Children with cerebral palsy or an incomplete spinal injury relearn walking by repeating good steps. Clinics need a pediatric wearable walking exoskeleton that powers the hips and knees while the child walks freely across the room. The child carries his own weight, and the device carries itself. A therapist walks behind to steer and steady them both.

Several children share one device each day, so it must refit quickly by hand. It works indoors, in dry rooms at 10 to 35 °C. It must tell stance from swing and know how hard it is pushing. The therapist must be able to cut drive power at once.

The maker is a small rehabilitation-equipment workshop with machining, sheet-metal and sewing partners. It commissions no injection moulds, and two fitters assemble everything by hand.

| Need | Target or limit |
|---|---|
| Yearly volume | 40 |
| Wearer | 24 to 46 kg |
| Width at the pelvis | 270 to 320 mm |
| Hip to knee / knee to ankle | 305 to 360 / 280 to 360 mm |
| Leg alignment, seen from the front | 10° inward to 5° outward |
| Shoe to accept | 210 x 92 mm sole |
| Hip motion | 15° extension to 95° flexion |
| Knee motion | 0 to 95°, never driven past straight |
| Ankle motion | 15° each way |
| Hip and knee drive | 17 Nm rated, 35 Nm peak, 190°/s |
| Joint torque reading | within 1.5 Nm |
| Supply | 25.2 V nominal, 150 W mean draw, 1 hour |
| Mass, complete | 18 kg at most |
| Width over the hips, widest setting | 580 mm at most |
| Therapist's pull | 200 N on each side |
| Gaps that close at powered joints | 12 mm at least |
| Walking life | 5,000 h |

The designer's answer:

**What the legs must carry**

The child carries himself, so the structure carries the device and the drive torques. I estimate the device at 15.8 kg, or 155 N. On one leg at the widest setting, this weight acts about 197 mm inboard of the leg's side hinge: 155 × 0.197 = 30.5 Nm sideways, at every step. Fore and aft, the drives give 35 Nm.

A limp leg held level is the hardest hip case. For a 35 kg child, 3.5 kg at 0.20 m, 1.6 kg at 0.45 m and 0.5 kg at 0.68 m make 17 Nm. The device's own leg adds about 15 Nm. The total of 32 Nm lies between rated and peak, so the drives can assist a leg but not hold it up for long.

**Keeping the drives flat beside the hips**

| Choice | Options | Result |
|---|---|---|
| Drive | Slim motor and planetary head in line, about 110 mm | 2 × (187 + 110) = 594 mm wide; fails |
| | Flat motor on the joint axis, about 80 mm | Fits, but stands further into the swing of the hands |
| | Flat motor above the axis, spur train | 64.5 mm; chosen |
| Torque reading | Motor current | 10% gear loss hides 3.5 Nm at peak; fails |
| | Spring and two encoders | Chosen |
| Ankle | Powered | Each kilogram there, 0.61 m down, adds 6 Nm at the hip; loses |
| | Free, with set stops | Chosen |

One module, 163 x 82 x 64.5 mm, serves both hips and both knees.

**From 70 W to 17 Nm**

The bought motor gives 0.128 Nm at 4,860 rpm. Three stages of 15 to 80 teeth make 151.7 to 1. At an assumed 90% efficiency, 0.128 × 151.7 × 0.9 = 17.5 Nm, and the speed is 192°/s. But the motor's rated 3.2 A, at 36.9 mNm an ampere, makes only 0.118 Nm, or 16.1 Nm at the joint. Its maker must say which figure holds; if the lower, a stronger motor is needed. Modules of 0.5, 0.6 and 0.8 follow the rising torque. The last wheel's 32 mm pitch radius sees 531 N at rated torque on a 7 mm face, so the gears are case-hardened.

A tolerance ring in the first wheel slips at 1.6 Nm. Through the two remaining stages that is 45 Nm at the joint. It lets 35 Nm through and limits what a spinning rotor can do at a stop.

A 7 mm steel disc with three spiral spokes sits inside the output wheel. At about 380 Nm/rad it twists 2.6° at rated torque, and one count of a 14-bit sensor is 0.15 Nm. At 6°, or 40 Nm, its pins meet slots in the wheel and relieve it.

A crossed roller bearing, 50 x 61 x 5 mm, takes the arm's tilt in little height. It and the second shaft's needle bearing sit in the lid and set those shafts' lines. Their ball bearings in the case have 0.03 mm of room to follow.

**Stops that protect a knee**

In extension the steel block stands exactly at 0° for the knee and 20° for the hip, with rubber met 2.5° earlier. In flexion the rubber comes at 110.5° and the steel at 113°. At clutch slip, 45 Nm on a 36 mm radius loads a block with about 1.3 kN. Two hardened pins hold each block.

A printed shutter turns with the arm and fills its slot. The lid's cheeks stay 13 mm from the arm even at the steel stop.

**Fitting one device to many children**

Slotted 30 x 10 mm bars of 7075 slide in channels under two M5 screws. At the slot, 24.8 × 10² / 6 = 413 mm³ takes 30.5 Nm at 74 MPa. The roots set the thickness: in an 8 mm bar their fillets would see about 185 MPa at each step, close to the fatigue limit of anodised 7075. At 10 mm this falls to 185 × (8 / 10)² = 118 MPa at the eye's R5 fillet, and to about 130 MPa at the ankle's R3.5. At the shortest leg the nut plate still clears the eye's fillet by 2.5 mm.

Below each drive, a hinge with 60 face teeth sets the leg's sideways angle in 6° steps. A lever clamps it and a spring lifts the teeth apart. Two bent pelvic arms slide in a frame behind the child to set the width. Four hand levers under the backpack lock them, because plain screws there would need a key for every child.

**Holding the child, and the therapist's hold**

Padded cuffs on thigh and shin pass the torque on. A belt, pelvic flaps, a seat band and shoulder straps carry the trunk part. Most straps adjust at buckles, and most pads come off their hook-and-loop.

The back plate's own sheet bends out into two handle loops. A 200 N lift acts about 75 mm from where the bends begin, giving 15 Nm. Two roots 164 mm apart take this as a 91 N couple. Bending and twist in the 16 x 6 mm bends are to be tested.

**Materials and processes for 40 a year**

| Pieces | Material | Process and what it asks |
|---|---|---|
| Gear case, lid, arm, links, ankle block | 7075-T6 | Milled; inside corners suit the cutter |
| Pinions, wheels, clutch hub | 16MnCr5 | Turned, toothed parts hobbed, hardened; seats ground |
| Torque spring, output shaft | 42CrMo4 | Turned or milled; spring hardened |
| Clamp ring, stop blocks | 42CrMo4 | Laser-cut or milled; pin holes reamed |
| Pelvic arms, back plate | 5052-H32 | Laser-cut and bent; generous radii |
| Pelvic frame | 6061-T6 | Milled |
| Cuffs | 6061-T6 | Laser-cut and rolled |
| Leg covers, shutters, grips, dock | PA12 | Printed; no moulds |
| Backpack tray and shell | ABS | Vacuum-formed; 4° draft |
| Pads, cup, straps | Foam, leather, fabric | Cut flat, shaped, sewn |

Motors, bearings, battery, buckles, levers, shoes, sole sensors and screws are bought.

**Power and looms**

A 170 Wh pack slides into the backpack from below: 170 / 150 = 1.13 h. The stop button opens two relays in series, which cuts the drives but leaves the logic alive. A relay on each joint board then shorts the motor's windings, so that the joint yields slowly; a free joint would let the child drop. Each leg has its own 10 A fuse.

One 6 mm loom runs down each side. It has about 130 mm of slack at the hip and more in the thigh box for the length setting. Below the knee a 3.5 mm lead is enough. Four force cells under each shoe tell stance from swing; spacers keep the shoe's screws from loading them.

**Building and opening it**

Shafts go into the gear case one at a time. The lid, already carrying the motor, closes by hand on two dowels, because each ball bearing is tight on one ring only. The output bearing, clamp ring, stops, arm and board follow from outside. Each drive is run in and calibrated before it joins a leg. The pelvic frame and arms go on the back plate first, then the backpack, with the looms' upper ends held in its seam. Hip drives, thighs and shanks follow, and the looms are laid in as the covers go on. The harness and then the battery go on last. Cable slots pass the plugs and are shut by slit rubber boots, so a loom can be changed without cutting it.

**Verdict against the brief**

The model that follows doesn't yet have the ankle guards, the hand levers for the leg lengths or a thigh cuff and shoulder-strap roots that shift without tools. The ankle guards must be in before a child walks in it.

| Target | Verdict |
|---|---|
| 40 a year | Met: no injection moulds |
| Wearer 24 to 46 kg | To be tested in fitting; see the limp leg below |
| Pelvis width | 263 to 333 mm between the hip pads; the seat pad's ends stand about 274 mm apart and must spread for wide hips, to be tested |
| Leg lengths | Met: 294 to 368 and 270 to 370 mm |
| Alignment | Met: locks at 12° inward and 6° outward |
| Shoe | Met: 210 x 92 mm plate |
| Hip motion | Met: 20° extension, 110° flexion |
| Knee motion | Met: 0 to 110°; the last 2.5° to straight press the rubber |
| Ankle motion | Met: 20° each way |
| Torque and speed | 192°/s calculated; 17 Nm not shown while the motor's figures disagree; 35 Nm only at the assumed 90% efficiency, to be tested |
| Torque reading | To be tested; 1.5 Nm is only 0.23° of twist, so the sensor's own error must be mapped, and tooth play, which alone reads as 0.8 Nm |
| Supply and hour | Met at 150 W with a new pack: 1.13 h; one aged below 150 Wh must be replaced |
| Mass | 15.8 kg estimated; to be weighed |
| Hip width | Met: about 523 mm over the cable loops |
| Therapist's pull | To be tested |
| Closing gaps | 13 mm at the lid; about 14 mm at the link boxes, to be gauged |
| 5,000 h | To be tested |
| Rooms of 10 to 35 °C | Not shown: the motors' heat under their closed covers must be worked out at 35 °C |
| Stance sensing, drive cut-off | Planned as above; both to be tested |

These weak spots stay open:

- **Motor bearings.** At rated torque the pinion loads them with 0.128 / 0.00375 / cos 20° = 36 N, against a catalogue 21 N. I estimate 7,000 h. The motor's maker must confirm it, or the pinion needs a bearing of its own.
- **Bar roots.** Even in 10 mm bars the fillets may see up to about 130 MPa at each step. A break would drop the child, so they need a fatigue test first. The slot's 74 MPa leaves out the notch at its ends, which has to be added.
- **Heaviest child.** A limp leg of a 46 kg child asks about 38 Nm, more than peak. The controller must therefore bend the knee to 90° before the hip lifts such a thigh level. Shank and foot then hang about 0.33 m from the hip, and the child's share falls from 23 to 18 Nm. With at most 15 Nm for the device's leg, the hip needs 33 Nm. That leaves only 2 Nm below peak. On the longest thigh, 0.36 m, the child's share is 19.6 Nm and only 0.4 Nm is left, so the drive can't hold the leg there for long. These are estimates, so the drive needs more peak torque, or the buyer must agree that the therapist helps lift.
- **No brakes.** Without power nothing locks the joints, so the therapist must be ready to support the child. The shorted windings only slow the joints; this must be tested in stance and in swing before a child walks in it. If they yield too fast, the drives need brakes.
- **Refitting.** The pelvis width sets by hand, but leg lengths need a hex key, and on a thigh under 330 mm the cuff must be screwed on a row lower. The shoulder straps' roots are screwed on too, at one of three heights. The quick change by hand is therefore missed. Hand levers must replace the legs' lock screws, and the thigh cuff and strap roots must shift without tools; room for the levers has to be found.
- **Ankle stops.** Their gaps close fully. The ankle is unpowered, but it can still pinch. A soft sleeve must cover the gaps and leave the stop knob within reach. Its shape and fastening have to be worked out, because at the shortest shank the guide ends only 38 mm above the ankle's axis.

design.py (build123d, millimetres) builds the pieces and their assembly, and ends with product, the parts list, where each made piece names the folder of its shop programs. Its other words: bodies: what moves as one, the first standing still; joins: how the copies of a body hold; joints: a tree, each at 0 in the pose drawn; stops: copies that meet at the end of a range; couples: gears, screws, belts and cables; springs: their two ends; cables: drawn only; order: each copy with the way it comes from, and how far; show: about six seconds of the product at work; slings: cloth or cord fast to two bodies; bends: pressed aside as the other moves; yearly: how many are made in a year; spec: the ratings, loads, sizes and flows of such a product; drives: what moves each axis; tools: tool points with their payload; balances: it walks, flies, swims or balances; tolerances: datums, sizes and fits that matter, by piece. Part 1 of 5:

FILE: design.py
"""Pediatric walking exoskeleton: four series-elastic drives, passive ankles, backpack and harness."""

import functools
import math

from build123d import *


# Leg pieces lie in their joint's frame: X up the link, Y fore and aft, Z outward from the gear case's inner face.

# Skeleton
HIP_HALF, THIGH, SHANK, ANKLE_HEIGHT = 172, 330, 280, 70
WIDTH_RANGE, THIGH_RANGE, SHANK_RANGE = (152, 187), (294, 368), (270, 370)
HIP_RANGE, KNEE_RANGE, ANKLE_SWING = (-20, 110), (0, 110), 20
LEFT, RIGHT = 1, -1
STEP = {LEFT: (-7, -6, 2, 6, 9), RIGHT: (48, 0, 72, -12, 13)}  # hip, thigh hinge, knee, shank hinge, ankle

# Screws
PITCH = {3: 0.5, 4: 0.7, 5: 0.8, 6: 1.0}
CORE = {3: 2.5, 4: 3.3, 5: 4.2, 6: 5.0}
CLEAR = {3: 3.4, 4: 4.5, 5: 5.5, 6: 6.6}
SINK = 2.24  # head of an ISO 10642 screw, in diameters
RUN_OUT = 3  # pitches of core hole under a blind thread
INSERT = {3: 6, 4: 8}  # lengths of the heat-set inserts
LEAD_IN = 0.3

# Gear train: three stages of 15 to 80 teeth, 151.7 to 1
PINION_TEETH, WHEEL_TEETH, SHIFT, BACKLASH = 15, 80, 0.3, 0.025
FIRST_MODULE, SECOND_MODULE, OUTPUT_MODULE = 0.5, 0.6, 0.8
STAGE = WHEEL_TEETH / PINION_TEETH
SECOND_X = OUTPUT_MODULE * (PINION_TEETH + WHEEL_TEETH) / 2
FIRST_X = SECOND_X + SECOND_MODULE * (PINION_TEETH + WHEEL_TEETH) / 2
MOTOR_X = FIRST_X + FIRST_MODULE * (PINION_TEETH + WHEEL_TEETH) / 2
PRESS, SEAT_SLIP, SEAT_GRIP, GLUE_GAP = 0.025, 0.005, 0.015, 0.01
SEAT_FLOAT = 0.03  # rollers in the lid set the line of the output and second shafts, so their ball bearings in the case have room to follow it
MOTOR_PINION_Z, FIRST_WHEEL_Z, SECOND_WHEEL_Z, OUTPUT_WHEEL_Z = (15, 20), (15.5, 19.5), (8, 12), (12.5, 19.5)
FIRST_PINION_Z, SECOND_PINION_Z = (7.9, 14.5), (SECOND_WHEEL_Z[1], OUTPUT_WHEEL_Z[1])
FIRST_SEAT, SECOND_SEAT, END_FLOAT = 6, 9, 0.15
# Slip clutch: the first wheel is a cup, which a tolerance ring grips from a keyed hub. It slips at 1.6 Nm, 45 Nm at the joint
CLUTCH_RING, CLUTCH_CUP, CLUTCH_BORE, CLUTCH_PLAY = (16, 17.5, 3), 22, 7, 0.04  # ring: inside, outside, width
KEY, KEY_GROOVE = (1.5, 4), 1.55  # round keys, half in the shaft and half in the hub
FIRST_KEYS, SECOND_KEYS = [(FIRST_SEAT / 2, 0)], [(s * SECOND_SEAT / 2, 0) for s in (-1, 1)]
# Each bearing is tight on one ring only, so the case closes and opens by hand. The 695 lies under the second wheel's rim, so it is the one that is tight in the case
BALL_BEARINGS = {"684": (4, 5.6, 9, 4), "695": (5, 7.6, 13, 4), "626": (6, 10.2, 19, 6), "6800": (10, 12.9, 19, 5)}  # bore, inner ring, outside, width
NEEDLE_BORE, NEEDLE_CUP, NEEDLE_WIDTH, NEEDLE_Z = 6, 10, 6, 20.5
ROLLER_BORE, ROLLER_SPLIT, ROLLER_OUTSIDE, ROLLER_WIDTH = 50, 55.5, 61, 5
NIP = 0.15  # both rings of the crossed roller bearing stand so far proud of their seats, and are clamped

# Gear case and lid; angles are measured from the straight leg
POD_R, POD_TOP_X, POD_TOP_R, POD_EDGE = 41, 90, 32, 3
FLOOR, UPPER_FLOOR, CASE_H, ROLLER_Z, SEAM, MOTOR_PAD, BOARD_Z = 7.5, 13, 20, 23, 23, 24.5, 41
ROLLER_TOP = ROLLER_Z + ROLLER_WIDTH
DECK = ROLLER_TOP - NIP
GEAR_ROOM, PINION_ROOM, RELIEF, CUTTER_ROOM = 0.65, 7, 0.4, 3.2
CHANNEL_START = 76
MOUNT_HOLES = [(x, y) for x in (82, 106) for y in (-21, 21)]
DOWEL, DOWEL_SEAT, DOWEL_FOOT, DOWEL_LENGTH, DOWELS = 4, 3.98, 13, 16, [(51.5, -27), (51.5, 27)]  # they guide the lid before teeth and journals meet
FLANGE_SCREWS = [(94, -27), (94, 27)]
DECK_SCREWS, COVER_SCREWS, INNER_SCREW_SEAT = [(46, -29.5), (46, 29.5)], [(68.5, -27.5), (68.5, 27.5)], 3.5
RING_T, RING_BORE, RING_R, RING_CAP, RING_SCREW_R, LID_SCREW_R = 3, 58, 40.5, 16, 34.6, 36.5
RING_TOP = ROLLER_TOP + RING_T
# Stops: in flexion the arm meets a rubber buffer just past its range, and the steel block behind it at OVERTRAVEL
# In extension the steel stands at the range's end and the buffer before it, so the knee can't pass straight; the hip's stop shares a pin hole with the knee's
NECK, BUFFER_AT, OVERTRAVEL, STOP_LEAD = 28, 0.5, 3, 46  # lead: from a block's middle to the arm that lies against it
STOP_R, STOP_H, STOP_LIP, BUFFER_T, BUFFER_ROOM = (30.5, 38.7), 6, 33.5, 4, 0.7
STOP_PIN, STOP_PIN_SEAT, STOP_HOLE, STOP_PIN_ANGLE, STOP_LENGTH, STOP_PIN_DEPTH = 3, 2.98, 3.02, 10, 12, 4  # tight in the block, sliding in ring and lid
STOP_ANGLE = {"knee": KNEE_RANGE[0] - STOP_LEAD, "hip": HIP_RANGE[0] - STOP_LEAD, "flexion": HIP_RANGE[1] + OVERTRAVEL + STOP_LEAD}
RING_SCREWS, STOP_HOLES, LID_SCREWS = [
    [(-radius * math.cos(math.radians(a)), radius * math.sin(math.radians(a))) for a in sorted({s * a for a in angles for s in (-1, 1)})]
    for radius, angles in ((RING_SCREW_R, (0, 113, *STOP_ANGLE.values())), (RING_SCREW_R, [a + s * STOP_PIN_ANGLE for a in STOP_ANGLE.values() for s in (-1, 1)]), (LID_SCREW_R, (24, 90, 135)))
]
FINGER_ROOM = 13  # left between the drive and the arm, or the link's cover, that closes on it
ARM_SLOT_END, ARM_SLOT_TOP, SHUTTER_GAP = 45, 39.5, 0.6
TAB_RECESS = (60, 26.5)  # in the deck, under the motor's terminal tab: start, floor
CHEEK_INSIDE, CHEEK_END, DECK_INSET = 21.5, 63.5, 4  # the lid's cheeks shut the slot's ends and carry the board, clear of the tracks on its underside
BOARD_POSTS, POST_H = [(x, y) for x in (44, 59.5) for y in (-24.6, 24.6)], 6

# Flat brushless motor, 70 W, 45 mm class: three M3 on a 22 mm circle, 16 mm pilot, 4 mm shaft
MOTOR_D, MOTOR_LENGTH, MOTOR_PILOT, MOTOR_PILOT_H, MOTOR_SHAFT, MOTOR_FLAT, MOTOR_PCD, PINION_WAY = 43, 27, 16, 1.5, 4, 1.5, 22, 10
MOTOR_HOLES = [(MOTOR_PCD / 2 * math.cos(math.radians(a)), MOTOR_PCD / 2 * math.sin(math.radians(a))) for a in (0, 120, 240)]

# Output: wheel, torque spring, shaft and arm
WEB_TOP, SPRING_Z, WHEEL_HUB, BUSH_OUTSIDE, BUSH_BORE, BUSH_PLAY = 14, 14.3, 26, 15, 12, 0.04
SPRING_T, SPRING_BORE, SPRING_R, SPRING_LEDGE, SPRING_PLAY, SPRING_EDGE, LUG_R, LUG_ANGLE, SPOKES = 7, 15.5, 26.5, 1.2, 0.06, 0.5, 2, 44, 3
SPRING_SLOT_W, SPRING_SLOT_SWEEP, SPRING_SLOT = 2.2, 322, (10.4, 12.9, 13.0, 16.1, 19.2, 18.5, 18.2, 21.1, 23.7, 22.0, 23.9)  # a slot's radii, at even angles from the hub out
DRIVE_PIN, DRIVE_PIN_OVER, DRIVE_PIN_SEAT, DRIVE_PIN_R, DRIVE_PIN_ANGLE = (3, 14), 0.01, 2.98, 11.2, 95  # m6 pins; their seat in the shaft
TWIST_STOP = (6, 3.4, 12.3)  # slots in the wheel's web, round the pins' ends: twist each way, width, floor
COLLAR, COLLAR_Z, PILOT, PILOT_TOP, FLANGE_PCD = 54, 21.5, 16, 30, 40
ARM_SCREWS = [(FLANGE_PCD / 2 * math.cos(math.radians(a)), FLANGE_PCD / 2 * math.sin(math.radians(a))) for a in range(30, 360, 60)]
HUB_R, HUB_FOOT_R, HUB_FILLET, BLADE_Z, MAGNET = 28, 26.5, 1, (31.5, 39), (6, 3)
SHUTTER_TAB, SHUTTER_PLAY, STOP_PLAY = (15.5, 8, 2.5), 0.2, 0.4  # tab: inner end, width, thickness
SHUTTER_SCREWS = [(FLANGE_PCD / 2 * math.cos(math.radians(a)), FLANGE_PCD / 2 * math.sin(math.radians(a))) for a in (-120, 0, 120)]

# Hinge between output arm and link
HINGE_X, HINGE_Z, HINGE_PIN, PIN_SHOULDER, EAR_R, FORK_WIDTH, FORK_GAP, CRANK_X = -81, 10, 8, 35, 13.5, 36, 16, (-61, -69)
EYE_TOP, EYE_FOOT, EYE_H, EYE_PLAY, FORK_ROOT, FORK_TOP, FORK_RELIEF, EAR_BLEND, CRANK_BLEND = 9, -20.5, 24, 0.04, 11.3, 20, 0.3, 8, 4
# The lever drives a splined sleeve, which slides in one ear, into face teeth on the eye, and a spring lifts it out; the link sets in steps of 6 degrees
SLEEVE_CORE, SLEEVE_LOBES, SLEEVE_LENGTH, SLEEVE_FIT, LEVER_TURN = 15, (6, 4, 1.6), 11, 0.04, 216  # lobes: count, width, root radius
FACE_TEETH, TOOTH_ANGLE, TOOTH_LAP, TOOTH_RING, TOOTH_RELIEF = 60, 60, 0.5, (11.5, 20), (24.4, 1)  # relief: diameter, depth
RELEASE_SPRING, RELEASE_SEAT = (1.2, 11, 2.5, 11.5), 7  # wire, outside, active coils, free length; depth of its seat in the sleeve
RELEASE_LENGTH = RELEASE_SEAT + TOOTH_RELIEF[1] - TOOTH_LAP
CARRIER_SCREWS = [(3, 0), (-12, 0)]

# Slides; places are measured from the hinge, the knee axis or the ankle axis
BAR_W, BAR_T, SLIDE_PLAY, GUIDE_W, THIGH_WEB, SHANK_WEB, RAIL_H, SHOULDER = 30, 10, 0.2, 44, 8, 4, 20, -16.5
THIGH_BAR, THIGH_GUIDE, THIGH_LOCKS, TAIL_W = 137, (73, 123, 196), (160, 180), 58  # guide: tail, foot of the rails, top
SHANK_GUIDE, SHANK_LOCKS, SHANK_BAR = 151, (-126, -146), 168
ROOT_BLEND, ANKLE_BLEND = 5, 3.5  # where a bar meets its eye, and its hub
LOCK_PITCH, LOCK_HEAD = THIGH_LOCKS[1] - THIGH_LOCKS[0], (10, 5)  # the thigh's lock screws are sunk under the cuff's bracket
NUT_PLATE = (30, 12, 5)
CARRIER, CARRIER_EARS, CARRIER_TONGUE, CARRIER_T = (8, -88, 52), (-2, -12, 58), 12, 3  # ends and width of plate and ears
BOX_SCREWS, LINK_POSTS = [(-7, -25), (-7, 25)], [(-31, 0), (-84, 0)]
BRACKET, BRACKET_SCREWS = (-60, 38, 44, 8), [(x, y) for x in (-4, 16) for y in (-18.5, 18.5)]  # ends, width, thickness
BRACKET_EARS, CUFF_WASHER = (-11, 23, 50), (4.3, 9, 1)  # the ears' ends and span; the washer's bore, outside and thickness
CUFF_SCREWS, LOW_CUFF_SCREWS = [[(x, y) for x in rows for y in (-9, 9)] for rows in ((-18, 18), (-54,))]  # on a thigh under 330 the cuff sits a row lower, and clears the pelvic flap
THIGH_CUFF_X, SHIN_CUFF_X, KEY_HOLE = 133, -40, 7

# Ankle and foot; foot pieces lie about the floor under the ankle, y toward the heel
ANKLE_PIN, ANKLE_BUSH = (10, 30), (12, 18, 6, 1)  # bush: outside, flange, length, flange thickness
ANKLE_EYE_R, ANKLE_HUB_T, ANKLE_NECK = 10, 14, (37, 45)
ANKLE_RIB_END, NUT_WAY = 54, NUT_PLATE[1] + 1  # the hub runs on past the neck in two ribs, and the nut plate slides between them
BLOCK_Z, BLOCK_FOOT_W, BLOCK_LUG = (-12, -1.1, 15.1), 52, (14, 12)  # a stop screw's lug: width, length of thread
ANKLE_STOP_X, STOP_PAD, KNOB_SCREW, SET_SCREW = 30, (10, 6, 6), 25, 20  # pad: head, its height, shank
ANKLE_CHEEK, ANKLE_CHEEK_SCREWS = (-20, 12, 4), [(x, s * y) for x, y in ((3, 20), (-13, 15)) for s in (-1, 1)]  # foot, top, thickness
SLEEVE_SCREWS = [(22, 0), (33, 0)]
FOOT_INSET, TREAD_T, SOLE_PLATE_T, SOLE_TAB, TREAD_HOLES = 62, 5, 5, (-30, 42), (10, 11)
HEEL_Y, HEEL_R, BALL_Y, BALL_R = 20, 38, -106, 46
SHOE_SCREWS, BLOCK_SCREW_Y, BLOCK_SCREW_Z = [(x, y) for x in (-18, 18) for y in (-65, 0)], 18, 1.5
SENSOR_T, SENSOR_FOIL, SENSOR_CELL, SHOE_SPACER = 1, 0.3, 18, (4.3, 12)  # the shoe is screwed down on spacers; heel and ball rest on the cells' pucks
SENSOR_CELLS, SENSOR_PLUG = [(s * x, y) for x, y in ((16, HEEL_Y + 8), (20, BALL_Y)) for s in (-1, 1)], (58, 34, 6)
SHOE_ROWS = [(0, 0, 0, 0), (13, 0, 0, 0), (25, 4, 1.5, 0.5), (35, 15, 5, 1), (44, 42, 10, 1.5), (54, 76, 14, 2.5), (65, 102, 16, 4), (76, 113, 17, 6)]  # height; drawn in at toe, ball and heel

# Covers
WALL = 2.2
POD_ROWS = [(SEAM, -41, 41, 122, 32), (35, -40.7, 40.7, 121.7, 31.7), (44, -37.5, 39, 120.6, 31), (50, -26, 36, 118.5, 29.6), (55.5, -6, 32, 115, 27.5), (60, 18, 26, 109, 24), (63, 40, 19, 99.5, 18.5), (64.5, 55, 11, 89, 11)]  # height, lower tip, its radius, upper tip, its radius
LOOM_D, LEAD_D, LAMP_SLIT = 6, 3.5, (36, 45, 0.6)  # slit: place, height, depth
# A drive cover's two slots pass a plug, and are then shut by rubber boots, which the cable crosses at a slant
PLUG_WAY, BOOT_SLOT, BOOT_ANGLE, BOOT_SNOUT, BOOT_WALL = 11.5, 26, 30, 11, 1.5
BOOT_RIM, BOOT_LIP, BOOT_FLANGE, BOOT_SQUEEZE = 1.5, 0.8, 1.4, 0.15  # what the outer and the inner flange lap, their thickness, and what each gives
BOOT_SEATS = {"in": ((49, -28.5, 54), (53, 3, 0)), "out": ((7, -12.5, 56), (6, -8, 183))}  # middle of the wall; its tilts, and the way that the cable leaves
BAND_WAY, BOARD_SHELF = (103, 115, 47), 0.6  # the loom's slot in the knee sleeve: ends, height; play of the shelf round the board
FLANK_CLIP, CLIP, PELVIC_WAY = ((85, -34, 51), (0, 25, 0)), (6, 2.5, 0.75), (-36, 37)  # place and tilts; length, wall, mouth in diameters
ROTOR_GUARD = (23, 1.6, 32, 66)  # inside radius, wall, foot, half angle
GROMMET_RIM, GROMMET_GROOVE = (3, 7), 2.4  # what groove and flange add to the cable's diameter
BOX_PORT, BOX_NOTCH, ANKLE_PORT, PELVIC_PORT = (0, 29.5), 44, (-19, 26), (148, 7)
THIGH_BOX, SHANK_BOX, BOX_TOP, BOX_CORNER = (-95, 68, 67), (-129, 64, 62), 18, 16  # lower end, width, height
BOX_SLANT, BOX_LEAN = {"thigh": 10, "shank": -10}, 10  # a box's upper end falls away outward, and toward the side that closes on the drive
SLEEVE_PLAY, KNEE_SLEEVE, KNEE_BAND, ANKLE_SLEEVE, TICK_PITCH = 0.7, (103, 200), 6, (18, 170), 10
PELVIC_COVER_ROWS = [(0, 172, 24, -104, 12), (14, 171, 23, -101, 12), (26, 164, 21, -93, 12), (37, 148, 17, -80, 11), (46, 128, 10, -60, 9)]  # height, top edge, front, rear, corner
PELVIC_COVER_FOOT, PELVIC_COVER_SCREWS = 104, [(150, 2), (150, -70)]

# Pelvis and back; heights are above the hip axis, depths behind the back plate's face
PELVIC_T, PELVIC_BAND, PELVIC_FRONT, PELVIC_BEND_R, PELVIC_END, PELVIC_TAB = 8, (108, 168), -36, 30, 22, (72, 60)
EDGE_HOLES, EDGE_HOLE = (116, 129, 142, 155), (5, 4)  # in the arm's front edge: heights; diameter, depth
BACK_Y, BACK_T, FRAME_HALF, FRAME_WEB, FRAME_RAIL = 114, 6, 105, 8, 8
PELVIC_Y = BACK_Y + BACK_T + FRAME_WEB
PELVIC_MID = sum(PELVIC_BAND) / 2
WIDTH_LOCKS, CLAMP_PLATE, WIDTH_SCREW = (62, 92), (52, 40, 5), 20
FRAME_SCREWS = [(x, PELVIC_MID + z) for x in (-26, 26) for z in (-20, 20)]
BACK_PLATE, BACK_TAIL_HALF = (22, 548, 68), 45  # foot, top, half width
BACK_WINDOWS = [(x, z, length) for x in (-22, 22) for z, length in ((290, 56), (462, 70))] + [(0, 385, 46)]
HANDLE_Z, HANDLE_ROOT, HANDLE_SWEEP, HANDLE_BEND_R, HANDLE_REACH, HANDLE_CORNER, HANDLE_CORE = (262, 426), 112, 40, 10, 66, 32, 16
GRIP_START, GRIP_W, GRIP_H, GRIP_SEAT = 8, 28, 13, 6
GRIP_SCREWS = [(HANDLE_REACH, z) for z in (HANDLE_Z[0] + HANDLE_CORNER, sum(HANDLE_Z) / 2, HANDLE_Z[1] - HANDLE_CORNER)]
PACK_Z, PACK_HALF, PACK_CORNER, PACK_DRAFT = (181, 566), (114, 98), 56, 4
TRAY_DEPTH, TRAY_EDGE, TRAY_WALL, SHELL_DEPTH, SHELL_EDGE, PACK_WALL = 26, 8, 2.4, 68, 42, 2.6
SEAM_GAP = 0.4
PACK_FLOOR, PACK_SEAM = BACK_T + TRAY_WALL, BACK_T + TRAY_DEPTH + SEAM_GAP
SHELL_POSTS, SHELL_POST_D = [(x, z) for x in (-40, 40) for z in (336, 506)], (12, 20)
STOP_BUTTON_Z, POWER_BUTTON_Z, BUTTON_HOLE, LAMP_BAR = 480, 440, 16, (300, 44, 5)
VENTS, VENT = (228, 504), (3, 8, 40, 4.4)  # lowest slot of each grille; slots, pitch, length, width
BATTERY, BATTERY_DEPTH, BATTERY_GRIP, BATTERY_WINDOW = (76, 184, 316, 44), 36, (90, 18), (92, 20)  # width, foot, top, thickness
DOCK_Z, DOCK_WALL, DOCK_PLAY, DOCK_END = (208, 324), 3, 0.4, BATTERY[2] + 0.7
DOCK_MOUTH = (200, 220, 8, 3, 5)  # rim, throat; flare at the sides, the front and the back
DOCK_SCREWS = [(x, z) for x in (-48, 48) for z in (236, 306)]
PACK_PORT_ANGLE = 25  # round the lower corners
BLADES, BLADE_ANCHOR, BLADE = (-8, 8), (4, 9), (1.2, 7, 9)  # blade: thickness, width, length in the battery
BOARD_T, ANGLE_SENSOR = 1.6, (4.4, 5, 1.1)
JOINT_BOARD, LINK_BOARD = (-14, 64.5, 57), (-89, -26, 46)  # ends, width
# The looms' plugs lie flat on the boards: the middle of their pins, and where the cable leaves the mated plug
JOINT_PLUGS, LINK_PLUGS, PLUG_REACH, PLUG_AXIS = [(53.5, -12.5), (53.5, 12.5)], [(-40, 13), (-84.5, -15)], 18, 3.7
SOCKET_MOUTH, PLUG_PEGS = 10.5, (5.82, 2.35, 3)  # Micro-Fit 3.0, 8 ways; pegs: ahead of the pins, aside, diameter
PLUG_LANE = (10, 26.5, 14)  # the plug hangs below the board's face, so the board is cut away where it slides in: from and to ahead of the pins, width
MOTOR_PLUG, MOTOR_PLUG_H, SHANK_PLUG, SOLE_PLUG, LEAD_REACH, PLUG_H = (60.5, 0), 8, (-36, -14), (-80, -12), 9, 10
POWER_BOARD, MAIN_BOARD, BOARD_MARGIN = (385, 120, 70), (461, 96, 64), 5  # height of the middle, width, height
POWER_PLUGS = {"battery": (0, -27), "left": (-40, -27), "right": (40, -27), "main": (-12, 30), "stop": (24, 30), "power": (40, 30)}
MAIN_PLUGS = {"power": (-28, -26), "lamp": (28, -26)}

# Harness. A path is a list of ("run", length[, width at its end]), ("bend", angle, radius) and ("turn", angle, radius); a negative bend goes down.
WEBBING_T, SHELL_T, CUFF_T, LINER_T, PAD_T, FACING_T, BINDING = 1.5, 2.5, 3, 5, 10, 1.5, 4
STITCH = (1, 0.25)  # width and depth of the groove that a seam draws
CUFF_BACK, CUFF_BAR, CUFF_SLOT = 34, 5, 4  # the strap is sewn round a bar at the cuff's rear edge
THIGH_CUFF, THIGH_CUFF_H, THIGH_STRAP_W = [("run", CUFF_BACK + 14), ("bend", 80, 50), ("run", 58)], (108, 90), 38
SHIN_CUFF, SHIN_CUFF_H, SHIN_STRAP_W = [("run", CUFF_BACK + 14), ("bend", 58, 30), ("run", 38), ("bend", 112, 41), ("run", 24)], (92, 92), 25
BUCKLE_LENGTH, BUCKLE_AT, BUCKLE_BASE, BITE = 34, 18, 1.5, 0.3
BUCKLE_SCREWS, BUCKLE_EAR = [(5, -16), (5, 16)], 3
LOOP_R, LIP_AT, BELT_TAIL, CHEST_TAIL, SIDE_TAIL, SEWN_TAIL = 2, 12, 30, 24, 72, 7  # an adjuster's webbing turns round a bar and is pinched under a lip
FLAP, FLAP_BACK, FLAP_Z, FLAP_H = [("run", 76), ("bend", 80, 78), ("run", 68)], 70, 122, (62, 76)
FLAP_SCREWS, RATCHET_AT, RATCHET_BASE, PELVIC_STRAP_W, PELVIC_TAIL = (24, 70), 24, 6, 20, 66
SEAT_Z, SEAT_H, SEAT_FLAT, SEAT_SCREW_X, SEAT_WING = 42, 56, 66, 24, [("bend", 75, 76), ("run", 34)]
BELT_Z, BELT_W, BELT_PAD_H, BELT_FLAT, BELT_SCREW_X = 212, 50, 72, 62, 22
BELT_CORNER, BELT_DIAGONAL, BELT_TIP_R, BELT_BAR = 74, 44, 40, 22
BELLY_PAD, SIDE_DROP, SIDE_TURN_R, SIDE_BEND_R, SIDE_SLANT, SIDE_SEAM, LOCK_BAR = (92, 78), 30, 18, 12, 14, 20, 6
BACK_PAD, LUMBAR_PAD = (254, 560, 184), (84, 170, 150)  # foot, top, width
SHOULDER_X, SHOULDER_ROOT, SHOULDER_W, SHOULDER_TIP_W, SHOULDER_T, SHOULDER_WEB_W = 56, 350, 66, 42, 8, 25
SHOULDER_RISE, SHOULDER_R, SHOULDER_SPLAY, SHOULDER_LEAN = 59, 55, 32, 12
SHOULDER_CHEST, SHOULDER_FLARE, SHOULDER_TIP = 104, 12, 22
SHOULDER_SCREWS, SHOULDER_DROPS, STRAP_WASHER = (26, 48), (0, 56, 100), (5.3, 15, 1.2)  # the straps' roots have three heights
CHEST_AT, CHEST_W, CHEST_BAR = 14, 20, 15
HEEL_CUP_H, HEEL_CUP_SIDE, HEEL_CUP_T, ANKLE_STRAP_Z, ANKLE_STRAP_W, ANKLE_STRAP_R = 98, 46, 5, 92, 30, 36
INSTEP, INSTEP_AT, INSTEP_TILT, INSTEP_W = (43, 32, 20), (-52, 22), 24, 54  # half width, radius, height of the legs


def sin(degrees):
    return math.sin(math.radians(degrees))


def cos(degrees):
    return math.cos(math.radians(degrees))


def hull(x0, r0, x1, r1):
    """Two circles on the X axis and their tangents."""
    s = (r0 - r1) / (x1 - x0)
    c = math.sqrt(1 - s * s)
    a, b = (x0 + r0 * s, r0 * c), (x1 + r1 * s, r1 * c)
    with BuildSketch() as sketch:
        with BuildLine():
            ThreePointArc(a, (x0 - r0, 0), (a[0], -a[1]))
            Line((a[0], -a[1]), (b[0], -b[1]))
            ThreePointArc((b[0], -b[1]), (x1 + r1, 0), b)
            Line(b, a)
        make_face()
    return sketch.sketch


def pad(x0, x1, y0, y1, radius=0):
    with BuildSketch() as sketch:
        with Locations(((x0 + x1) / 2, (y0 + y1) / 2)):
            RectangleRounded(abs(x1 - x0), abs(y1 - y0), radius) if radius else Rectangle(abs(x1 - x0), abs(y1 - y0))
    return sketch.sketch


def shape(*corners):
    """A polygon through (x, y) or (x, y, corner radius)."""
    area = sum(a[0] * b[1] - b[0] * a[1] for a, b in zip(corners, corners[1:] + corners[:1]))
    with BuildSketch() as sketch:
        Polygon(*[c[:2] for c in corners[:: 1 if area > 0 else -1]], align=None)
        for corner in corners:
            if len(corner) > 2 and corner[2]:
                fillet(sketch.vertices().sort_by_distance(corner[:2])[0], corner[2])
    return sketch.sketch


def symmetric(*corners):
    """A polygon whose other half is mirrored in the X axis."""
    return shape(*corners, *[(c[0], -c[1], *c[2:]) for c in corners[::-1]])


def discs(points, d):
    with BuildSketch() as sketch:
        with Locations(*points):
            Circle(d / 2)
    return sketch.sketch


def slot(x0, x1, width, y=0):
    with BuildSketch() as sketch:
        with Locations(((x0 + x1) / 2, y)):
            SlotCenterToCenter(abs(x1 - x0), width)
    return sketch.sketch


def hexagon(across):
    with BuildSketch() as sketch:
        RegularPolygon(across / 2, 6, major_radius=False)
    return sketch.sketch


def boss(sketch, z0, z1, on=Location(), mode=Mode.ADD):
    """Extrudes a sketch between two heights of a frame."""
    return extrude(on * Pos(0, 0, z0) * sketch, z1 - z0, dir=Plane(on).z_dir, mode=mode)


def pocket(sketch, z0, z1, on=Location()):
    return boss(sketch, z0, z1, on, Mode.SUBTRACT)


def bores(points, d, z0, z1, on=Location()):
    return pocket(discs(points, d), z0, z1, on)


def sinks(points, d, z, down=True, on=Location()):
    """90 degree countersinks, d across at the face z."""
    with Locations(*[on * Pos(*p, z) * Rot(180 * down, 0, 0) for p in points]):
        Cone(d / 2, d / 8, 3 * d / 8, align=(Align.CENTER, Align.CENTER, Align.MIN), mode=Mode.SUBTRACT)


def tapped(points, size, z, depth, on=Location()):
    """Blind tapped holes from the face z; a negative depth goes down."""
    bores(points, size, z, z + depth, on)
    bores(points, CORE[size], z, z + depth + math.copysign(RUN_OUT * PITCH[size], depth), on)


def seat(x, d, z, depth):
    """A bearing seat with its lead-in, and a relief under the inner ring."""
    way = math.copysign(1, depth)
    revolve(Pos(x, 0) * Plane.XZ.location * shape((0, z), (d / 2 + LEAD_IN, z), (d / 2, z + way * LEAD_IN), (d / 2, z + depth), (0.41 * d, z + depth), (0.41 * d, z + depth + way * RELIEF), (0, z + depth + way * RELIEF)), Axis((x, 0, 0), (0, 0, 1)), mode=Mode.SUBTRACT)


def turned(profile, mode=Mode.ADD):
    """Revolves (radius, z) corners about Z."""
    return revolve(Plane.XZ.location * shape(*profile), Axis.Z, mode=mode)


def stepped(*steps, edge=LEAD_IN):
    """The outside of a shaft, from (diameter, from z, to z) steps, chamfered at both ends."""
    points = [p for d, z0, z1 in steps for p in ((d / 2, z0), (d / 2, z1))]
    (r0, z0), (r1, z1) = points[0], points[-1]
    return [(r0 - edge, z0), (r0, z0 + edge), *points[1:-1], (r1, z1 - edge), (r1 - edge, z1)]


def bored(d, z0, z1, edge=LEAD_IN):
    """The inside of a hub, from its top down, chamfered at both ends."""
    return [(d / 2 + edge, z1), (d / 2, z1 - edge), (d / 2, z0 + edge), (d / 2 + edge, z0)]


def to_axis(outside):
    return [*outside, (0, outside[-1][1]), (0, outside[0][1])]


def tip_diameter(module, teeth):
    return module * (teeth + 2 + 2 * (SHIFT if teeth == PINION_TEETH else -SHIFT))


def tooth_gaps(module, teeth):
    """What the hob takes from a blank: 20 degree involute gaps, with a tooth on +X."""
    shift = SHIFT if teeth == PINION_TEETH else -SHIFT
    pitch, base, root, tip = module * teeth / 2, module * teeth / 2 * cos(20), module * (teeth / 2 - 1.25 + shift), tip_diameter(module, teeth) / 2 + module / 3
    involute = lambda r: math.sqrt(max(r / base, 1) ** 2 - 1) - math.acos(min(base / r, 1))
    thickness = module * (math.pi / 2 + 2 * shift * sin(20) / cos(20)) - BACKLASH
    flank = lambda r, s: (r * math.cos(a := math.pi / teeth - thickness / 2 / pitch - involute(pitch) + involute(r)), s * r * math.sin(a))
    low = max(root, base)
    with BuildSketch() as gap:
        with BuildLine():
            for s in (-1, 1):
                ThreePointArc(flank(low, s), flank((low + tip) / 2, s), flank(tip, s))
            Polyline(*[flank(r, s) for r, s in ((low, -1), (root, -1), (root, 1), (low, 1))][:: 1 if root < base else 3])
            Line(flank(tip, -1), flank(tip, 1))
        make_face()
    return Sketch([Rot(0, 0, (k + 0.5) * 360 / teeth) * gap.face() for k in range(teeth)])


def frames(path, start=Location()):
    """The frame at the start of each step of a path, and at its end."""
    found = [start]
    for kind, size, *more in path:
        if kind == "run":
            move = Pos(size, 0, 0)
        elif kind == "bend":
            radius = math.copysign(more[0], size)
            move = Pos(0, 0, radius) * Rot(0, -size, 0) * Pos(0, 0, -radius)
        else:
            radius = math.copysign(more[0], size)
            move = Pos(0, radius, 0) * Rot(0, 0, size) * Pos(0, -radius, 0)
        found.append(found[-1] * move)
    return found


def band_steps(path, width, tips=(0, 0), **_):
    """Each step of a band with its width, and the outline of its straight runs."""
    for k, (kind, size, *more) in enumerate(path):
        end = more[0] if kind == "run" and more else width
        corners = (0, width / 2, tips[0] * (k == 0)), (size, end / 2, tips[1] * (k == len(path) - 1))
        yield kind, size, more, width, symmetric(*corners) if kind == "run" else None
        width = end


def band_hole(x, y, d, length=0):
    """A round hole, or with a length a slot across the band."""
    return pad(x - d / 2, x + d / 2, y - length / 2, y + length / 2, d / 4) if length else discs([(x, y)], d)


def band(path, width, thickness, lift=0, tips=(0, 0), holes=(), seams=()):
    """A strap, pad or cuff of even thickness that follows a path, its underside lifted off it. holes: (step, x, y, diameter[, length]); seams across it: (step, x)."""
    places = frames(path)
    with BuildPart() as part:
        for (kind, size, more, wide, outline), on in zip(band_steps(path, width, tips), places):
            section, way = on * Plane.YZ.location * pad(-wide / 2, wide / 2, lift, lift + thickness), math.copysign(1, size)
            if kind == "run":
                boss(outline, lift, lift + thickness, on)
            elif kind == "bend":
                revolve(section, Axis((0, 0, way * more[0]), (0, -way, 0)).located(on), abs(size))
            else:
                revolve(section, Axis((0, way * more[0], 0), (0, 0, way)).located(on), abs(size))
        for step, *hole in holes:
            pocket(band_hole(*hole), lift, lift + thickness, places[step])
        for step, x in seams:
            pocket(pad(x, x + STITCH[0], -width / 2, width / 2), lift, lift + STITCH[1], places[step])
    return part.part


def mirrored(piece):
    with BuildPart() as part:
        add(mirror(piece, Plane.XZ, mode=Mode.PRIVATE))
    return part.part


# Drive module, the same at both hips and both knees


def pod_outline(inset=0):
    return hull(0, POD_R - inset, POD_TOP_X, POD_TOP_R - inset)


def gear_room(*circles):
    with BuildSketch() as sketch:
        for x, radius in circles:
            add(discs([(x, 0)], 2 * radius))
    return sketch.sketch


# x, diameter, mouth, depth
CASE_SEATS = [(x, BALL_BEARINGS[name][2] + play, FLOOR, BALL_BEARINGS[name][3] + END_FLOAT * (x == 0)) for x, name, play in ((0, "6800", SEAT_FLOAT), (SECOND_X, "626", SEAT_FLOAT), (FIRST_X, "695", -SEAT_GRIP))]
STOP_HOLE_FLOOR = ROLLER_TOP - STOP_PIN_DEPTH - 0.5
LID_SEAT = (FIRST_X, BALL_BEARINGS["684"][2] + SEAT_SLIP, CASE_H, BALL_BEARINGS["684"][3] + END_FLOAT)


def make_gear_case():
    wheel_room = lambda module: tip_diameter(module, WHEEL_TEETH) / 2 + GEAR_ROOM
    with BuildPart() as part:
        boss(pod_outline(), 0, CASE_H)
        fillet(part.edges().group_by(Axis.Z)[0], POD_EDGE)
        pocket(gear_room((0, wheel_room(OUTPUT_MODULE)), (SECOND_X, wheel_room(SECOND_MODULE)), (FIRST_X, PINION_ROOM)), FLOOR, CASE_H)
        pocket(gear_room((FIRST_X, wheel_room(FIRST_MODULE)), (MOTOR_X, PINION_ROOM)), UPPER_FLOOR, CASE_H)
        for x, d, mouth, depth in CASE_SEATS:
            seat(x, d, mouth, -depth)
        half = (BAR_W + SLIDE_PLAY) / 2
        pocket(pad(CHANNEL_START, POD_TOP_X + 2 * POD_TOP_R, -half, half, CUTTER_ROOM), 0, BAR_T + SLIDE_PLAY)  # way for the thigh bar
        tapped(MOUNT_HOLES, 5, 0, 13)
        tapped(FLANGE_SCREWS + LID_SCREWS, 3, CASE_H, -9)
        bores(DOWELS, DOWEL_SEAT, DOWEL_FOOT - 1, CASE_H)
        bores(COVER_SCREWS + DECK_SCREWS, CLEAR[3], 0, CASE_H)
        bores(COVER_SCREWS + DECK_SCREWS, 6.5, 0, INNER_SCREW_SEAT)
    return part.part


def lid_cheeks():
    """Their faces lie a finger's room beyond the arm at full flexion."""
    with BuildSketch() as sketch:
        add(pod_outline(DECK_INSET))
        add(pad(0, CHEEK_END, -POD_R, POD_R), mode=Mode.INTERSECT)
        add(pad(0, CHEEK_END, -CHEEK_INSIDE, CHEEK_INSIDE), mode=Mode.SUBTRACT)
        for s in (-1, 1):
            add(pad(0, 2 * POD_R, s * POD_R, -s * (NECK / 2 + FINGER_ROOM)), rotation=s * (180 - HIP_RANGE[1] - OVERTRAVEL), mode=Mode.SUBTRACT)
        Circle(POD_R, mode=Mode.SUBTRACT)
    return sketch.sketch


def make_case_lid():
    with BuildSketch() as deck:
        add(pod_outline())
        add(pad(ARM_SLOT_END - LEAD_IN, 2 * POD_TOP_X, -POD_R, POD_R), mode=Mode.SUBTRACT)
        add(pod_outline(DECK_INSET))
        add(pad(CHEEK_END, 2 * POD_TOP_X, -POD_R, POD_R), mode=Mode.SUBTRACT)
        fillet(deck.vertices().filter_by(lambda v: abs(v.X - ARM_SLOT_END + LEAD_IN) < 0.01).sort_by(Axis.Y)[1:3], 2.2)
    with BuildSketch() as motor_pad:
        add(discs([(MOTOR_X, 0)], MOTOR_D + 1))
        add(pad(SECOND_X, MOTOR_X, -14, 14))
        add(deck.sketch)
        fillet(motor_pad.vertices().filter_by(lambda v: abs(abs(v.Y) - 14) < 0.01), CUTTER_ROOM)
    with BuildPart() as part:
        boss(pod_outline(), CASE_H, SEAM)
        boss(motor_pad.sketch, SEAM, MOTOR_PAD)
        boss(deck.sketch, MOTOR_PAD, DECK)
        boss(lid_cheeks(), DECK, BOARD_Z)
        pocket(pad(TAB_RECESS[0], MOTOR_X, -CHEEK_INSIDE, CHEEK_INSIDE, CUTTER_ROOM), TAB_RECESS[1], DECK)
        bores([(0, 0)], RING_BORE, CASE_H, DECK)
        bores([(0, 0)], ROLLER_OUTSIDE + SEAT_SLIP, ROLLER_Z, DECK)
        sinks([(0, 0)], ROLLER_OUTSIDE + 2 * LEAD_IN, DECK)
        bores([(SECOND_X, 0)], NEEDLE_CUP - PRESS, CASE_H, DECK)
        sinks([(SECOND_X, 0)], NEEDLE_CUP + 2 * LEAD_IN, CASE_H, down=False)
        seat(*LID_SEAT)
        bores([(MOTOR_X, 0)], PINION_WAY, CASE_H, MOTOR_PAD)
        bores([(MOTOR_X, 0)], MOTOR_PILOT + 0.03, MOTOR_PAD - MOTOR_PILOT_H - 0.2, MOTOR_PAD)
        bores(MOTOR_HOLES, CLEAR[3], CASE_H, MOTOR_PAD, Pos(MOTOR_X, 0))
        sinks(MOTOR_HOLES, 3 * SINK, CASE_H, down=False, on=Pos(MOTOR_X, 0))
        bores(FLANGE_SCREWS + LID_SCREWS + COVER_SCREWS, CLEAR[3], CASE_H, DECK)
        sinks(FLANGE_SCREWS, 3 * SINK, SEAM)
        sinks(LID_SCREWS, 3 * SINK, DECK)
        bores(RING_SCREWS, 3, CASE_H, DECK)
        tapped(DECK_SCREWS, 3, CASE_H, 10)
        tapped(BOARD_POSTS, 3, BOARD_Z, -6)
        bores(STOP_HOLES, STOP_HOLE, STOP_HOLE_FLOOR, DECK)
        bores(DOWELS, DOWEL + 0.02, CASE_H, BOARD_Z)
        sinks(DOWELS, DOWEL + 2 * LEAD_IN, CASE_H, down=False)
    return part.part


def ring_outline():
    """The ring holds the output bearing; its tongue caps the needle bearing and takes the second shaft's end float."""
    with BuildSketch() as sketch:
        Circle(RING_R)
        add(slot(RING_BORE / 2, SECOND_X, RING_CAP))
        fillet(sketch.vertices().filter_by(lambda v: abs(math.hypot(v.X, v.Y) - RING_R) < 0.001 and abs(v.Y) > 1), 2)
        Circle(RING_BORE / 2, mode=Mode.SUBTRACT)
    return sketch.sketch


def make_clamp_ring():
    """It lies on the bearing, NIP clear of the deck, and nine screws draw it down with about 9 kN."""
    with BuildPart() as part:
        boss(ring_outline(), 0, RING_T)
        bores(RING_SCREWS, CLEAR[3], 0, RING_T)
        sinks(RING_SCREWS, 3 * SINK, RING_T)
        bores(STOP_HOLES, STOP_HOLE, 0, RING_T)
    return part.part


STOP_SCREW, STOP_PINS = [(RING_SCREW_R, 0)], [(RING_SCREW_R * cos(STOP_PIN_ANGLE), s * RING_SCREW_R * sin(STOP_PIN_ANGLE)) for s in (-1, 1)]
BUFFER_STROKE = round(STOP_R[0] * sin(OVERTRAVEL - BUFFER_AT), 1)
BUFFER_SEAT = NECK / 2 + BUFFER_T - BUFFER_STROKE  # from the middle of the arm


def stop_track(play=0):
    with BuildSketch() as sketch:
        Circle(STOP_R[1] + play)
        Circle(STOP_R[0] - play, mode=Mode.SUBTRACT)
    return sketch.sketch


def make_stop_block():
    """Lies about the joint's axis. Each end has a seat for the buffer and a lip that meets the arm's flank squarely, so it serves every stop."""
    with BuildSketch() as outline:
        add(stop_track())
        add(pad(0, POD_R, -POD_R, POD_R), mode=Mode.INTERSECT)
        for s in (-1, 1):
            add(pad(0, POD_R, -s * NECK / 2, s * POD_R), rotation=s * STOP_LEAD, mode=Mode.SUBTRACT)
            add(pad(0, STOP_LIP, -s * BUFFER_SEAT, 0, CUTTER_ROOM / 2), rotation=s * STOP_LEAD, mode=Mode.SUBTRACT)
    with BuildPart() as part:
        boss(outline.sketch, 0, STOP_H)
        bores(STOP_PINS, STOP_PIN_SEAT, 0, STOP_H)
        bores(STOP_SCREW, CLEAR[3], 0, STOP_H)
        sinks(STOP_SCREW, 3 * SINK, STOP_H)
    return part.part


def buffer_outline():
    with BuildSketch() as outline:
        add(stop_track())
        add(pad(0, STOP_LIP - BUFFER_ROOM, -BUFFER_SEAT, BUFFER_T - BUFFER_SEAT, CUTTER_ROOM / 2), rotation=STOP_LEAD, mode=Mode.INTERSECT)
    return outline.sketch


def make_stop_buffer():
    """Rubber of 90 Shore A."""
    with BuildPart() as part:
        boss(buffer_outline(), -STOP_H / 2, STOP_H / 2)
    return part.part


JOURNAL = {name: size[0] + 0.005 for name, size in BALL_BEARINGS.items()} | {"695": BALL_BEARINGS["695"][0] - 0.005, "needle": NEEDLE_BORE - 0.005, "roller": ROLLER_BORE - 0.005, "clutch": CLUTCH_BORE - CLUTCH_PLAY}  # k5 and h5
FIRST_SHAFT = stepped((JOURNAL["695"], FLOOR - 4, FLOOR), (6.8, FLOOR, FIRST_PINION_Z[0]), (tip_diameter(SECOND_MODULE, PINION_TEETH), *FIRST_PINION_Z), (JOURNAL["clutch"], FIRST_PINION_Z[1], FIRST_WHEEL_Z[0]), (FIRST_SEAT + PRESS, *FIRST_WHEEL_Z), (5.4, FIRST_WHEEL_Z[1], CASE_H), (JOURNAL["684"], CASE_H, CASE_H + 4))
SECOND_SHAFT = stepped((JOURNAL["626"], FLOOR - 6, FLOOR), (7.4, FLOOR, SECOND_WHEEL_Z[0]), (SECOND_SEAT + PRESS, *SECOND_WHEEL_Z), (tip_diameter(OUTPUT_MODULE, PINION_TEETH), *SECOND_PINION_Z), (JOURNAL["needle"], SECOND_PINION_Z[1], DECK - END_FLOAT))
SECOND_SHAFT[-3:-2] = [(JOURNAL["needle"] / 2 + 0.6, SECOND_PINION_Z[1]), (JOURNAL["needle"] / 2, SECOND_PINION_Z[1] + 0.6)]  # no sharp corner at the loaded journal
OUTPUT_SHAFT = stepped((JOURNAL["6800"], FLOOR - 5, FLOOR), (BUSH_BORE - BUSH_PLAY, FLOOR, COLLAR_Z), (COLLAR, COLLAR_Z, ROLLER_Z), (JOURNAL["roller"], ROLLER_Z, DECK), (PILOT - 0.03, DECK, PILOT_TOP))
MOTOR_PINION = stepped((tip_diameter(FIRST_MODULE, PINION_TEETH), *MOTOR_PINION_Z)), [(MOTOR_FLAT, z) for z in MOTOR_PINION_Z[::-1]]
CLUTCH_FLOOR, CLUTCH_FLANGE = FIRST_WHEEL_Z[0] - 0.1, FIRST_WHEEL_Z[0] + CLUTCH_RING[2] + 0.1  # the cup's floor is shut in between pinion and hub
FIRST_WHEEL = stepped((CLUTCH_CUP, FIRST_PINION_Z[1], FIRST_WHEEL_Z[0]), (tip_diameter(FIRST_MODULE, WHEEL_TEETH), *FIRST_WHEEL_Z), edge=0.2), [*bored(CLUTCH_RING[1], CLUTCH_FLOOR, FIRST_WHEEL_Z[1])[:2], (CLUTCH_RING[1] / 2, CLUTCH_FLOOR + 0.5), (CLUTCH_RING[1] / 2 - 0.5, CLUTCH_FLOOR), (CLUTCH_BORE / 2, CLUTCH_FLOOR), (CLUTCH_BORE / 2, FIRST_PINION_Z[1])]
CLUTCH_HUB = stepped((CLUTCH_RING[0], FIRST_WHEEL_Z[0], CLUTCH_FLANGE), (CLUTCH_RING[1] - 0.3, CLUTCH_FLANGE, FIRST_WHEEL_Z[1]), edge=0.2), bored(FIRST_SEAT, *FIRST_WHEEL_Z)
SECOND_WHEEL = stepped((tip_diameter(SECOND_MODULE, WHEEL_TEETH), *SECOND_WHEEL_Z), edge=0.2), bored(SECOND_SEAT, *SECOND_WHEEL_Z)
OUTPUT_WHEEL = stepped((WHEEL_HUB, SECOND_WHEEL_Z[0], OUTPUT_WHEEL_Z[0]), (tip_diameter(OUTPUT_MODULE, WHEEL_TEETH), *OUTPUT_WHEEL_Z)), bored(BUSH_OUTSIDE, SECOND_WHEEL_Z[0], OUTPUT_WHEEL_Z[1])
OUTPUT_WHEEL[0][2:3] = [(WHEEL_HUB / 2, OUTPUT_WHEEL_Z[0] - 1), (WHEEL_HUB / 2 + 1, OUTPUT_WHEEL_Z[0])]  # no sharp corner between hub and web
BUSH_TOP = COLLAR_Z - END_FLOAT  # the bush runs on through the spring, so the teeth lie within its length
WHEEL_BUSH = [(6.4, FLOOR), ((BUSH_OUTSIDE + PRESS) / 2, FLOOR + 1), ((BUSH_OUTSIDE + PRESS) / 2, BUSH_TOP)], [(BUSH_BORE / 2 + LEAD_IN, BUSH_TOP), (BUSH_BORE / 2, BUSH_TOP - LEAD_IN), (BUSH_BORE / 2, FLOOR)]
WHEEL_WINDOWS = {"first": (8, 14.5, 5), "second": (6, 14, 9)}  # count, radius, diameter


def ring_of(count, radius, first=0):
    return [(radius * cos(first + 360 * k / count), radius * sin(first + 360 * k / count)) for k in range(count)]


def flatted_shaft(play=0):
    with BuildSketch() as sketch:
        Circle(MOTOR_SHAFT / 2 + play)
        add(pad(MOTOR_FLAT + play, MOTOR_SHAFT, -MOTOR_SHAFT, MOTOR_SHAFT), mode=Mode.SUBTRACT)
    return sketch.sketch


def make_motor_pinion():
    """It runs on the motor's own two bearings, 7 mm from the flange, with about 20 N over a stride; the 36 N of rated torque would leave them 7,000 hours."""
    with BuildPart() as part:
        turned(MOTOR_PINION[0] + MOTOR_PINION[1])
        pocket(flatted_shaft(GLUE_GAP), *MOTOR_PINION_Z)
        pocket(tooth_gaps(FIRST_MODULE, PINION_TEETH), *MOTOR_PINION_Z)
    return part.part


def drilled(points, d, mouth, floor):
    """Blind holes that end in the drill's point."""
    bores(points, d, mouth, floor)
    with Locations(*[Pos(*p, floor) * Rot(180 * (floor < mouth), 0, 0) for p in points]):
        Cone(d / 2, 0, 0.3 * d, align=(Align.CENTER, Align.CENTER, Align.MIN), mode=Mode.SUBTRACT)


def make_first_pinion_shaft():
    with BuildPart() as part:
        turned(to_axis(FIRST_SHAFT))
        pocket(tooth_gaps(SECOND_MODULE, PINION_TEETH), *FIRST_PINION_Z)
        drilled(FIRST_KEYS, KEY_GROOVE, CASE_H, FIRST_WHEEL_Z[0])
    return part.part


def make_second_pinion_shaft():
    with BuildPart() as part:
        turned(to_axis(SECOND_SHAFT))
        pocket(tooth_gaps(OUTPUT_MODULE, PINION_TEETH), *SECOND_PINION_Z)
        drilled(SECOND_KEYS, KEY_GROOVE, FLOOR, SECOND_WHEEL_Z[1])
    return part.part

def wheel(profile, module, span, windows, keys=()):
    with BuildPart() as part:
        turned(profile[0] + profile[1])
        bores(ring_of(*windows[:2]), windows[2], *span)
        if keys:
            bores(keys, KEY_GROOVE, *span)
        pocket(tooth_gaps(module, WHEEL_TEETH), *span)
    return part.part


def make_first_wheel():
    return wheel(FIRST_WHEEL, FIRST_MODULE, FIRST_WHEEL_Z, WHEEL_WINDOWS["first"])


def make_clutch_hub():
    with BuildPart() as part:
        turned(CLUTCH_HUB[0] + CLUTCH_HUB[1])
        bores(FIRST_KEYS, KEY_GROOVE, *FIRST_WHEEL_Z)
    return part.part


def make_second_wheel():
    return wheel(SECOND_WHEEL, SECOND_MODULE, SECOND_WHEEL_Z, WHEEL_WINDOWS["second"], SECOND_KEYS)


def spring_rim(play=0):
    """The spring's rim with its driving lugs, or with play the wheel's pocket for it."""
    with BuildSketch() as sketch:
        Circle(SPRING_R + play)
        add(discs(ring_of(SPOKES, SPRING_R, LUG_ANGLE), 2 * (LUG_R + play)))
        fillet(sketch.vertices().filter_by(lambda v: abs(math.hypot(v.X, v.Y) - SPRING_R - play) < 0.001 and abs(v.Y) > 1), 1.3 - play)
    return sketch.sketch


DRIVE_PINS = ring_of(SPOKES, DRIVE_PIN_R, DRIVE_PIN_ANGLE)


def twist_slots():
    twist, width, _ = TWIST_STOP
    half = DRIVE_PIN_R * sin(twist) - (width - DRIVE_PIN[0]) / 2
    return Sketch([Rot(0, 0, DRIVE_PIN_ANGLE - 90 + k * 360 / SPOKES) * slot(-half, half, width, DRIVE_PIN_R).face() for k in range(SPOKES)])


def make_output_wheel(finished=True):
    with BuildPart() as part:
        turned(OUTPUT_WHEEL[0] + OUTPUT_WHEEL[1])
        pocket(spring_rim(SPRING_PLAY), SPRING_Z, OUTPUT_WHEEL_Z[1])
        if finished:
            fillet(part.faces().filter_by(Axis.Z).filter_by_position(Axis.Z, SPRING_Z - 0.1, SPRING_Z + 0.1)[0].outer_wire().edges(), SPRING_EDGE)
            pocket(tooth_gaps(OUTPUT_MODULE, WHEEL_TEETH), *OUTPUT_WHEEL_Z)
        bores([(0, 0)], 2 * (SPRING_R - SPRING_LEDGE), WEB_TOP, SPRING_Z)  # only the spring's rim rests on the wheel
        pocket(twist_slots(), TWIST_STOP[2], WEB_TOP)
    return part.part


def make_wheel_bush():
    with BuildPart() as part:
        turned(WHEEL_BUSH[0] + WHEEL_BUSH[1])
    return part.part


def spring_slot_line():
    step = SPRING_SLOT_SWEEP / (len(SPRING_SLOT) - 1)
    return Spline(*[(r * cos(k * step), r * sin(k * step)) for k, r in enumerate(SPRING_SLOT)])


def spring_slots():
    with BuildSketch() as one:
        with BuildLine():
            add(spring_slot_line())
            offset(amount=SPRING_SLOT_W / 2)
        make_face()
    return Sketch([Rot(0, 0, k * 360 / SPOKES) * one.face() for k in range(SPOKES)])


def make_torque_spring():
    """Three spiral spokes, 380 Nm/rad: 510 MPa at rated torque, 1,050 at peak, and 1,200 at 40 Nm, where the pins' ends meet the wheel. Milled for wire-cut"""
    with BuildPart() as part:
        boss(spring_rim(), 0, SPRING_T)
        chamfer(part.edges().group_by(Axis.Z)[0], SPRING_EDGE)
        pocket(spring_slots(), 0, SPRING_T)
        bores([(0, 0)], SPRING_BORE, 0, SPRING_T)
        bores(DRIVE_PINS, DRIVE_PIN[0], 0, SPRING_T)
    return part.part


def make_output_shaft():
    with BuildPart() as part:
        turned(to_axis(OUTPUT_SHAFT))
        bores(DRIVE_PINS, DRIVE_PIN_SEAT, COLLAR_Z, DECK)
        bores(ARM_SCREWS, 4, COLLAR_Z, DECK)
    return part.part


ACROSS = Plane.XZ.location  # for sketches in X and Z


def arm_plan():
    neck, fork = NECK / 2, FORK_WIDTH / 2
    with BuildSketch() as plan:
        add(symmetric((0, neck), (CRANK_X[0] - 2, neck, 8), (CRANK_X[1], fork, 8), (HINGE_X - EAR_R, fork)))
        Circle(HUB_R)
        fillet(plan.vertices().filter_by(lambda v: -HUB_R < v.X < 0 and abs(v.Y) > 1), 8)
    return plan.sketch


def shutter_tabs(play=0):
    start, width, _ = SHUTTER_TAB
    tab = pad(start - play, HUB_R + 4, -width / 2 - play, width / 2 + play, CUTTER_ROOM + play)
    return Sketch([Rot(0, 0, math.degrees(math.atan2(y, x))) * tab.face() for x, y in SHUTTER_SCREWS])


def sleeve_spline(play=0):
    """The sleeve's section, or with play its socket."""
    count, width, root = SLEEVE_LOBES
    with BuildSketch() as sketch:
        Circle(SLEEVE_CORE / 2 + play)
        with PolarLocations((TOOTH_RING[1] - width) / 2, count):
            Circle(width / 2 + play)
        fillet(sketch.vertices().filter_by(lambda v: abs(math.hypot(v.X, v.Y) - SLEEVE_CORE / 2 - play) < 0.001), root - play)
    return sketch.sketch


def sleeve_socket():
    return Pos(HINGE_X, HINGE_Z) * sleeve_spline(SLEEVE_FIT / 2)


FORK_SLOT = (-FORK_GAP / 2, FORK_GAP / 2 + FORK_RELIEF)


def fork_step():
    """Above it the fork's root stands back; its edge stops the link's outward tilt."""
    return pad(CRANK_X[1], HINGE_X, *FORK_SLOT, CUTTER_ROOM)


def make_output_arm():
    (under, top), (inner, outer), fork, foot, crown = BLADE_Z, CRANK_X, FORK_WIDTH / 2, HINGE_Z - EAR_R, HINGE_Z + EAR_R
    with BuildSketch() as side:
        add(shape((HUB_R, under), (inner, under, CRANK_BLEND), (inner, foot + 10), (inner - 10, foot), (HINGE_X, foot), (HINGE_X, crown), (outer, crown, EAR_BLEND), (outer, top - 6), (outer + 6, top), (HUB_R, top)))
        add(discs([(HINGE_X, HINGE_Z)], 2 * EAR_R))
    with BuildPart() as part:
        boss(side.sketch, -HUB_R, HUB_R, ACROSS)
        boss(arm_plan(), foot, top, mode=Mode.INTERSECT)
        boss(discs([(0, 0)], 2 * HUB_FOOT_R), ROLLER_TOP, under)
        fillet(part.edges().filter_by(GeomType.CIRCLE).filter_by(lambda e: abs(e.radius - HUB_FOOT_R) < 0.01).sort_by(Axis.Z)[-1], HUB_FILLET)
        pocket(pad(HINGE_X + FORK_ROOT, HINGE_X - 2 * EAR_R, *FORK_SLOT, CUTTER_ROOM), foot, top)
        pocket(fork_step(), FORK_TOP, top)
        bores([(HINGE_X, HINGE_Z)], HINGE_PIN, 0, fork, ACROSS)
        pocket(sleeve_socket(), -fork, 0, ACROSS)
        turned(to_axis([(PILOT / 2 + LEAD_IN, ROLLER_TOP), (PILOT / 2, ROLLER_TOP + LEAD_IN), (PILOT / 2, PILOT_TOP + 1)]), Mode.SUBTRACT)
        bores([(0, 0)], MAGNET[0] + 0.1, top - MAGNET[1], top)
        bores(ARM_SCREWS, CLEAR[4], ROLLER_TOP, top)
        sinks(ARM_SCREWS, 4 * SINK, top)
        pocket(shutter_tabs(SHUTTER_PLAY), top - SHUTTER_TAB[2], top)
        bores(SHUTTER_SCREWS, 3, ROLLER_TOP, top)
    return part.part


def make_shutter():
    """Turns with the arm and fills the slot that the arm sweeps."""
    under, top = BLADE_Z
    with BuildPart() as part:
        boss(discs([(0, 0)], 2 * (POD_R - SHUTTER_GAP)), under, top)
        pocket(offset(arm_plan(), SHUTTER_PLAY, mode=Mode.PRIVATE), under, top)
        boss(shutter_tabs(), top - SHUTTER_TAB[2], top)
        pocket(stop_track(STOP_PLAY), under, RING_TOP + STOP_H + STOP_PLAY)
        bores(SHUTTER_SCREWS, CLEAR[3], under, top)
        sinks(SHUTTER_SCREWS, 3 * SINK, top)
    return part.part


def tooth_depth(r):
    """How far under the face a gap's root lies: all flanks of the ring meet on its axis."""
    return TOOTH_LAP / 2 + math.pi * r / FACE_TEETH / 2 * cos(TOOTH_ANGLE / 2) / sin(TOOTH_ANGLE / 2)


def face_teeth(on, first):
    """Radial V gaps under the plane z = 0 of a frame."""
    vee = lambda r: Plane.YZ.offset(r).location * shape(*[(s * tooth_depth(r) * sin(TOOTH_ANGLE / 2) / cos(TOOTH_ANGLE / 2), 0) for s in (-1, 1)], (0, -tooth_depth(r)))
    gap = loft([vee(TOOTH_RING[0] / 2 - 0.1), vee(TOOTH_RING[1] / 2 + 0.1)], ruled=True, mode=Mode.PRIVATE)
    add([on * Rot(0, 0, (k + first) * 360 / FACE_TEETH) * gap for k in range(FACE_TEETH)], mode=Mode.SUBTRACT)


def make_hinge_sleeve(toothed=True):
    """Its teeth look up, at z = 0."""
    with BuildPart() as part:
        boss(sleeve_spline(), -SLEEVE_LENGTH, 0)
        bores([(0, 0)], HINGE_PIN + 0.03, -SLEEVE_LENGTH, 0)
        bores([(0, 0)], TOOTH_RING[0], -RELEASE_SEAT, 0)
        if toothed:
            face_teeth(Location(), 0.5)
    return part.part
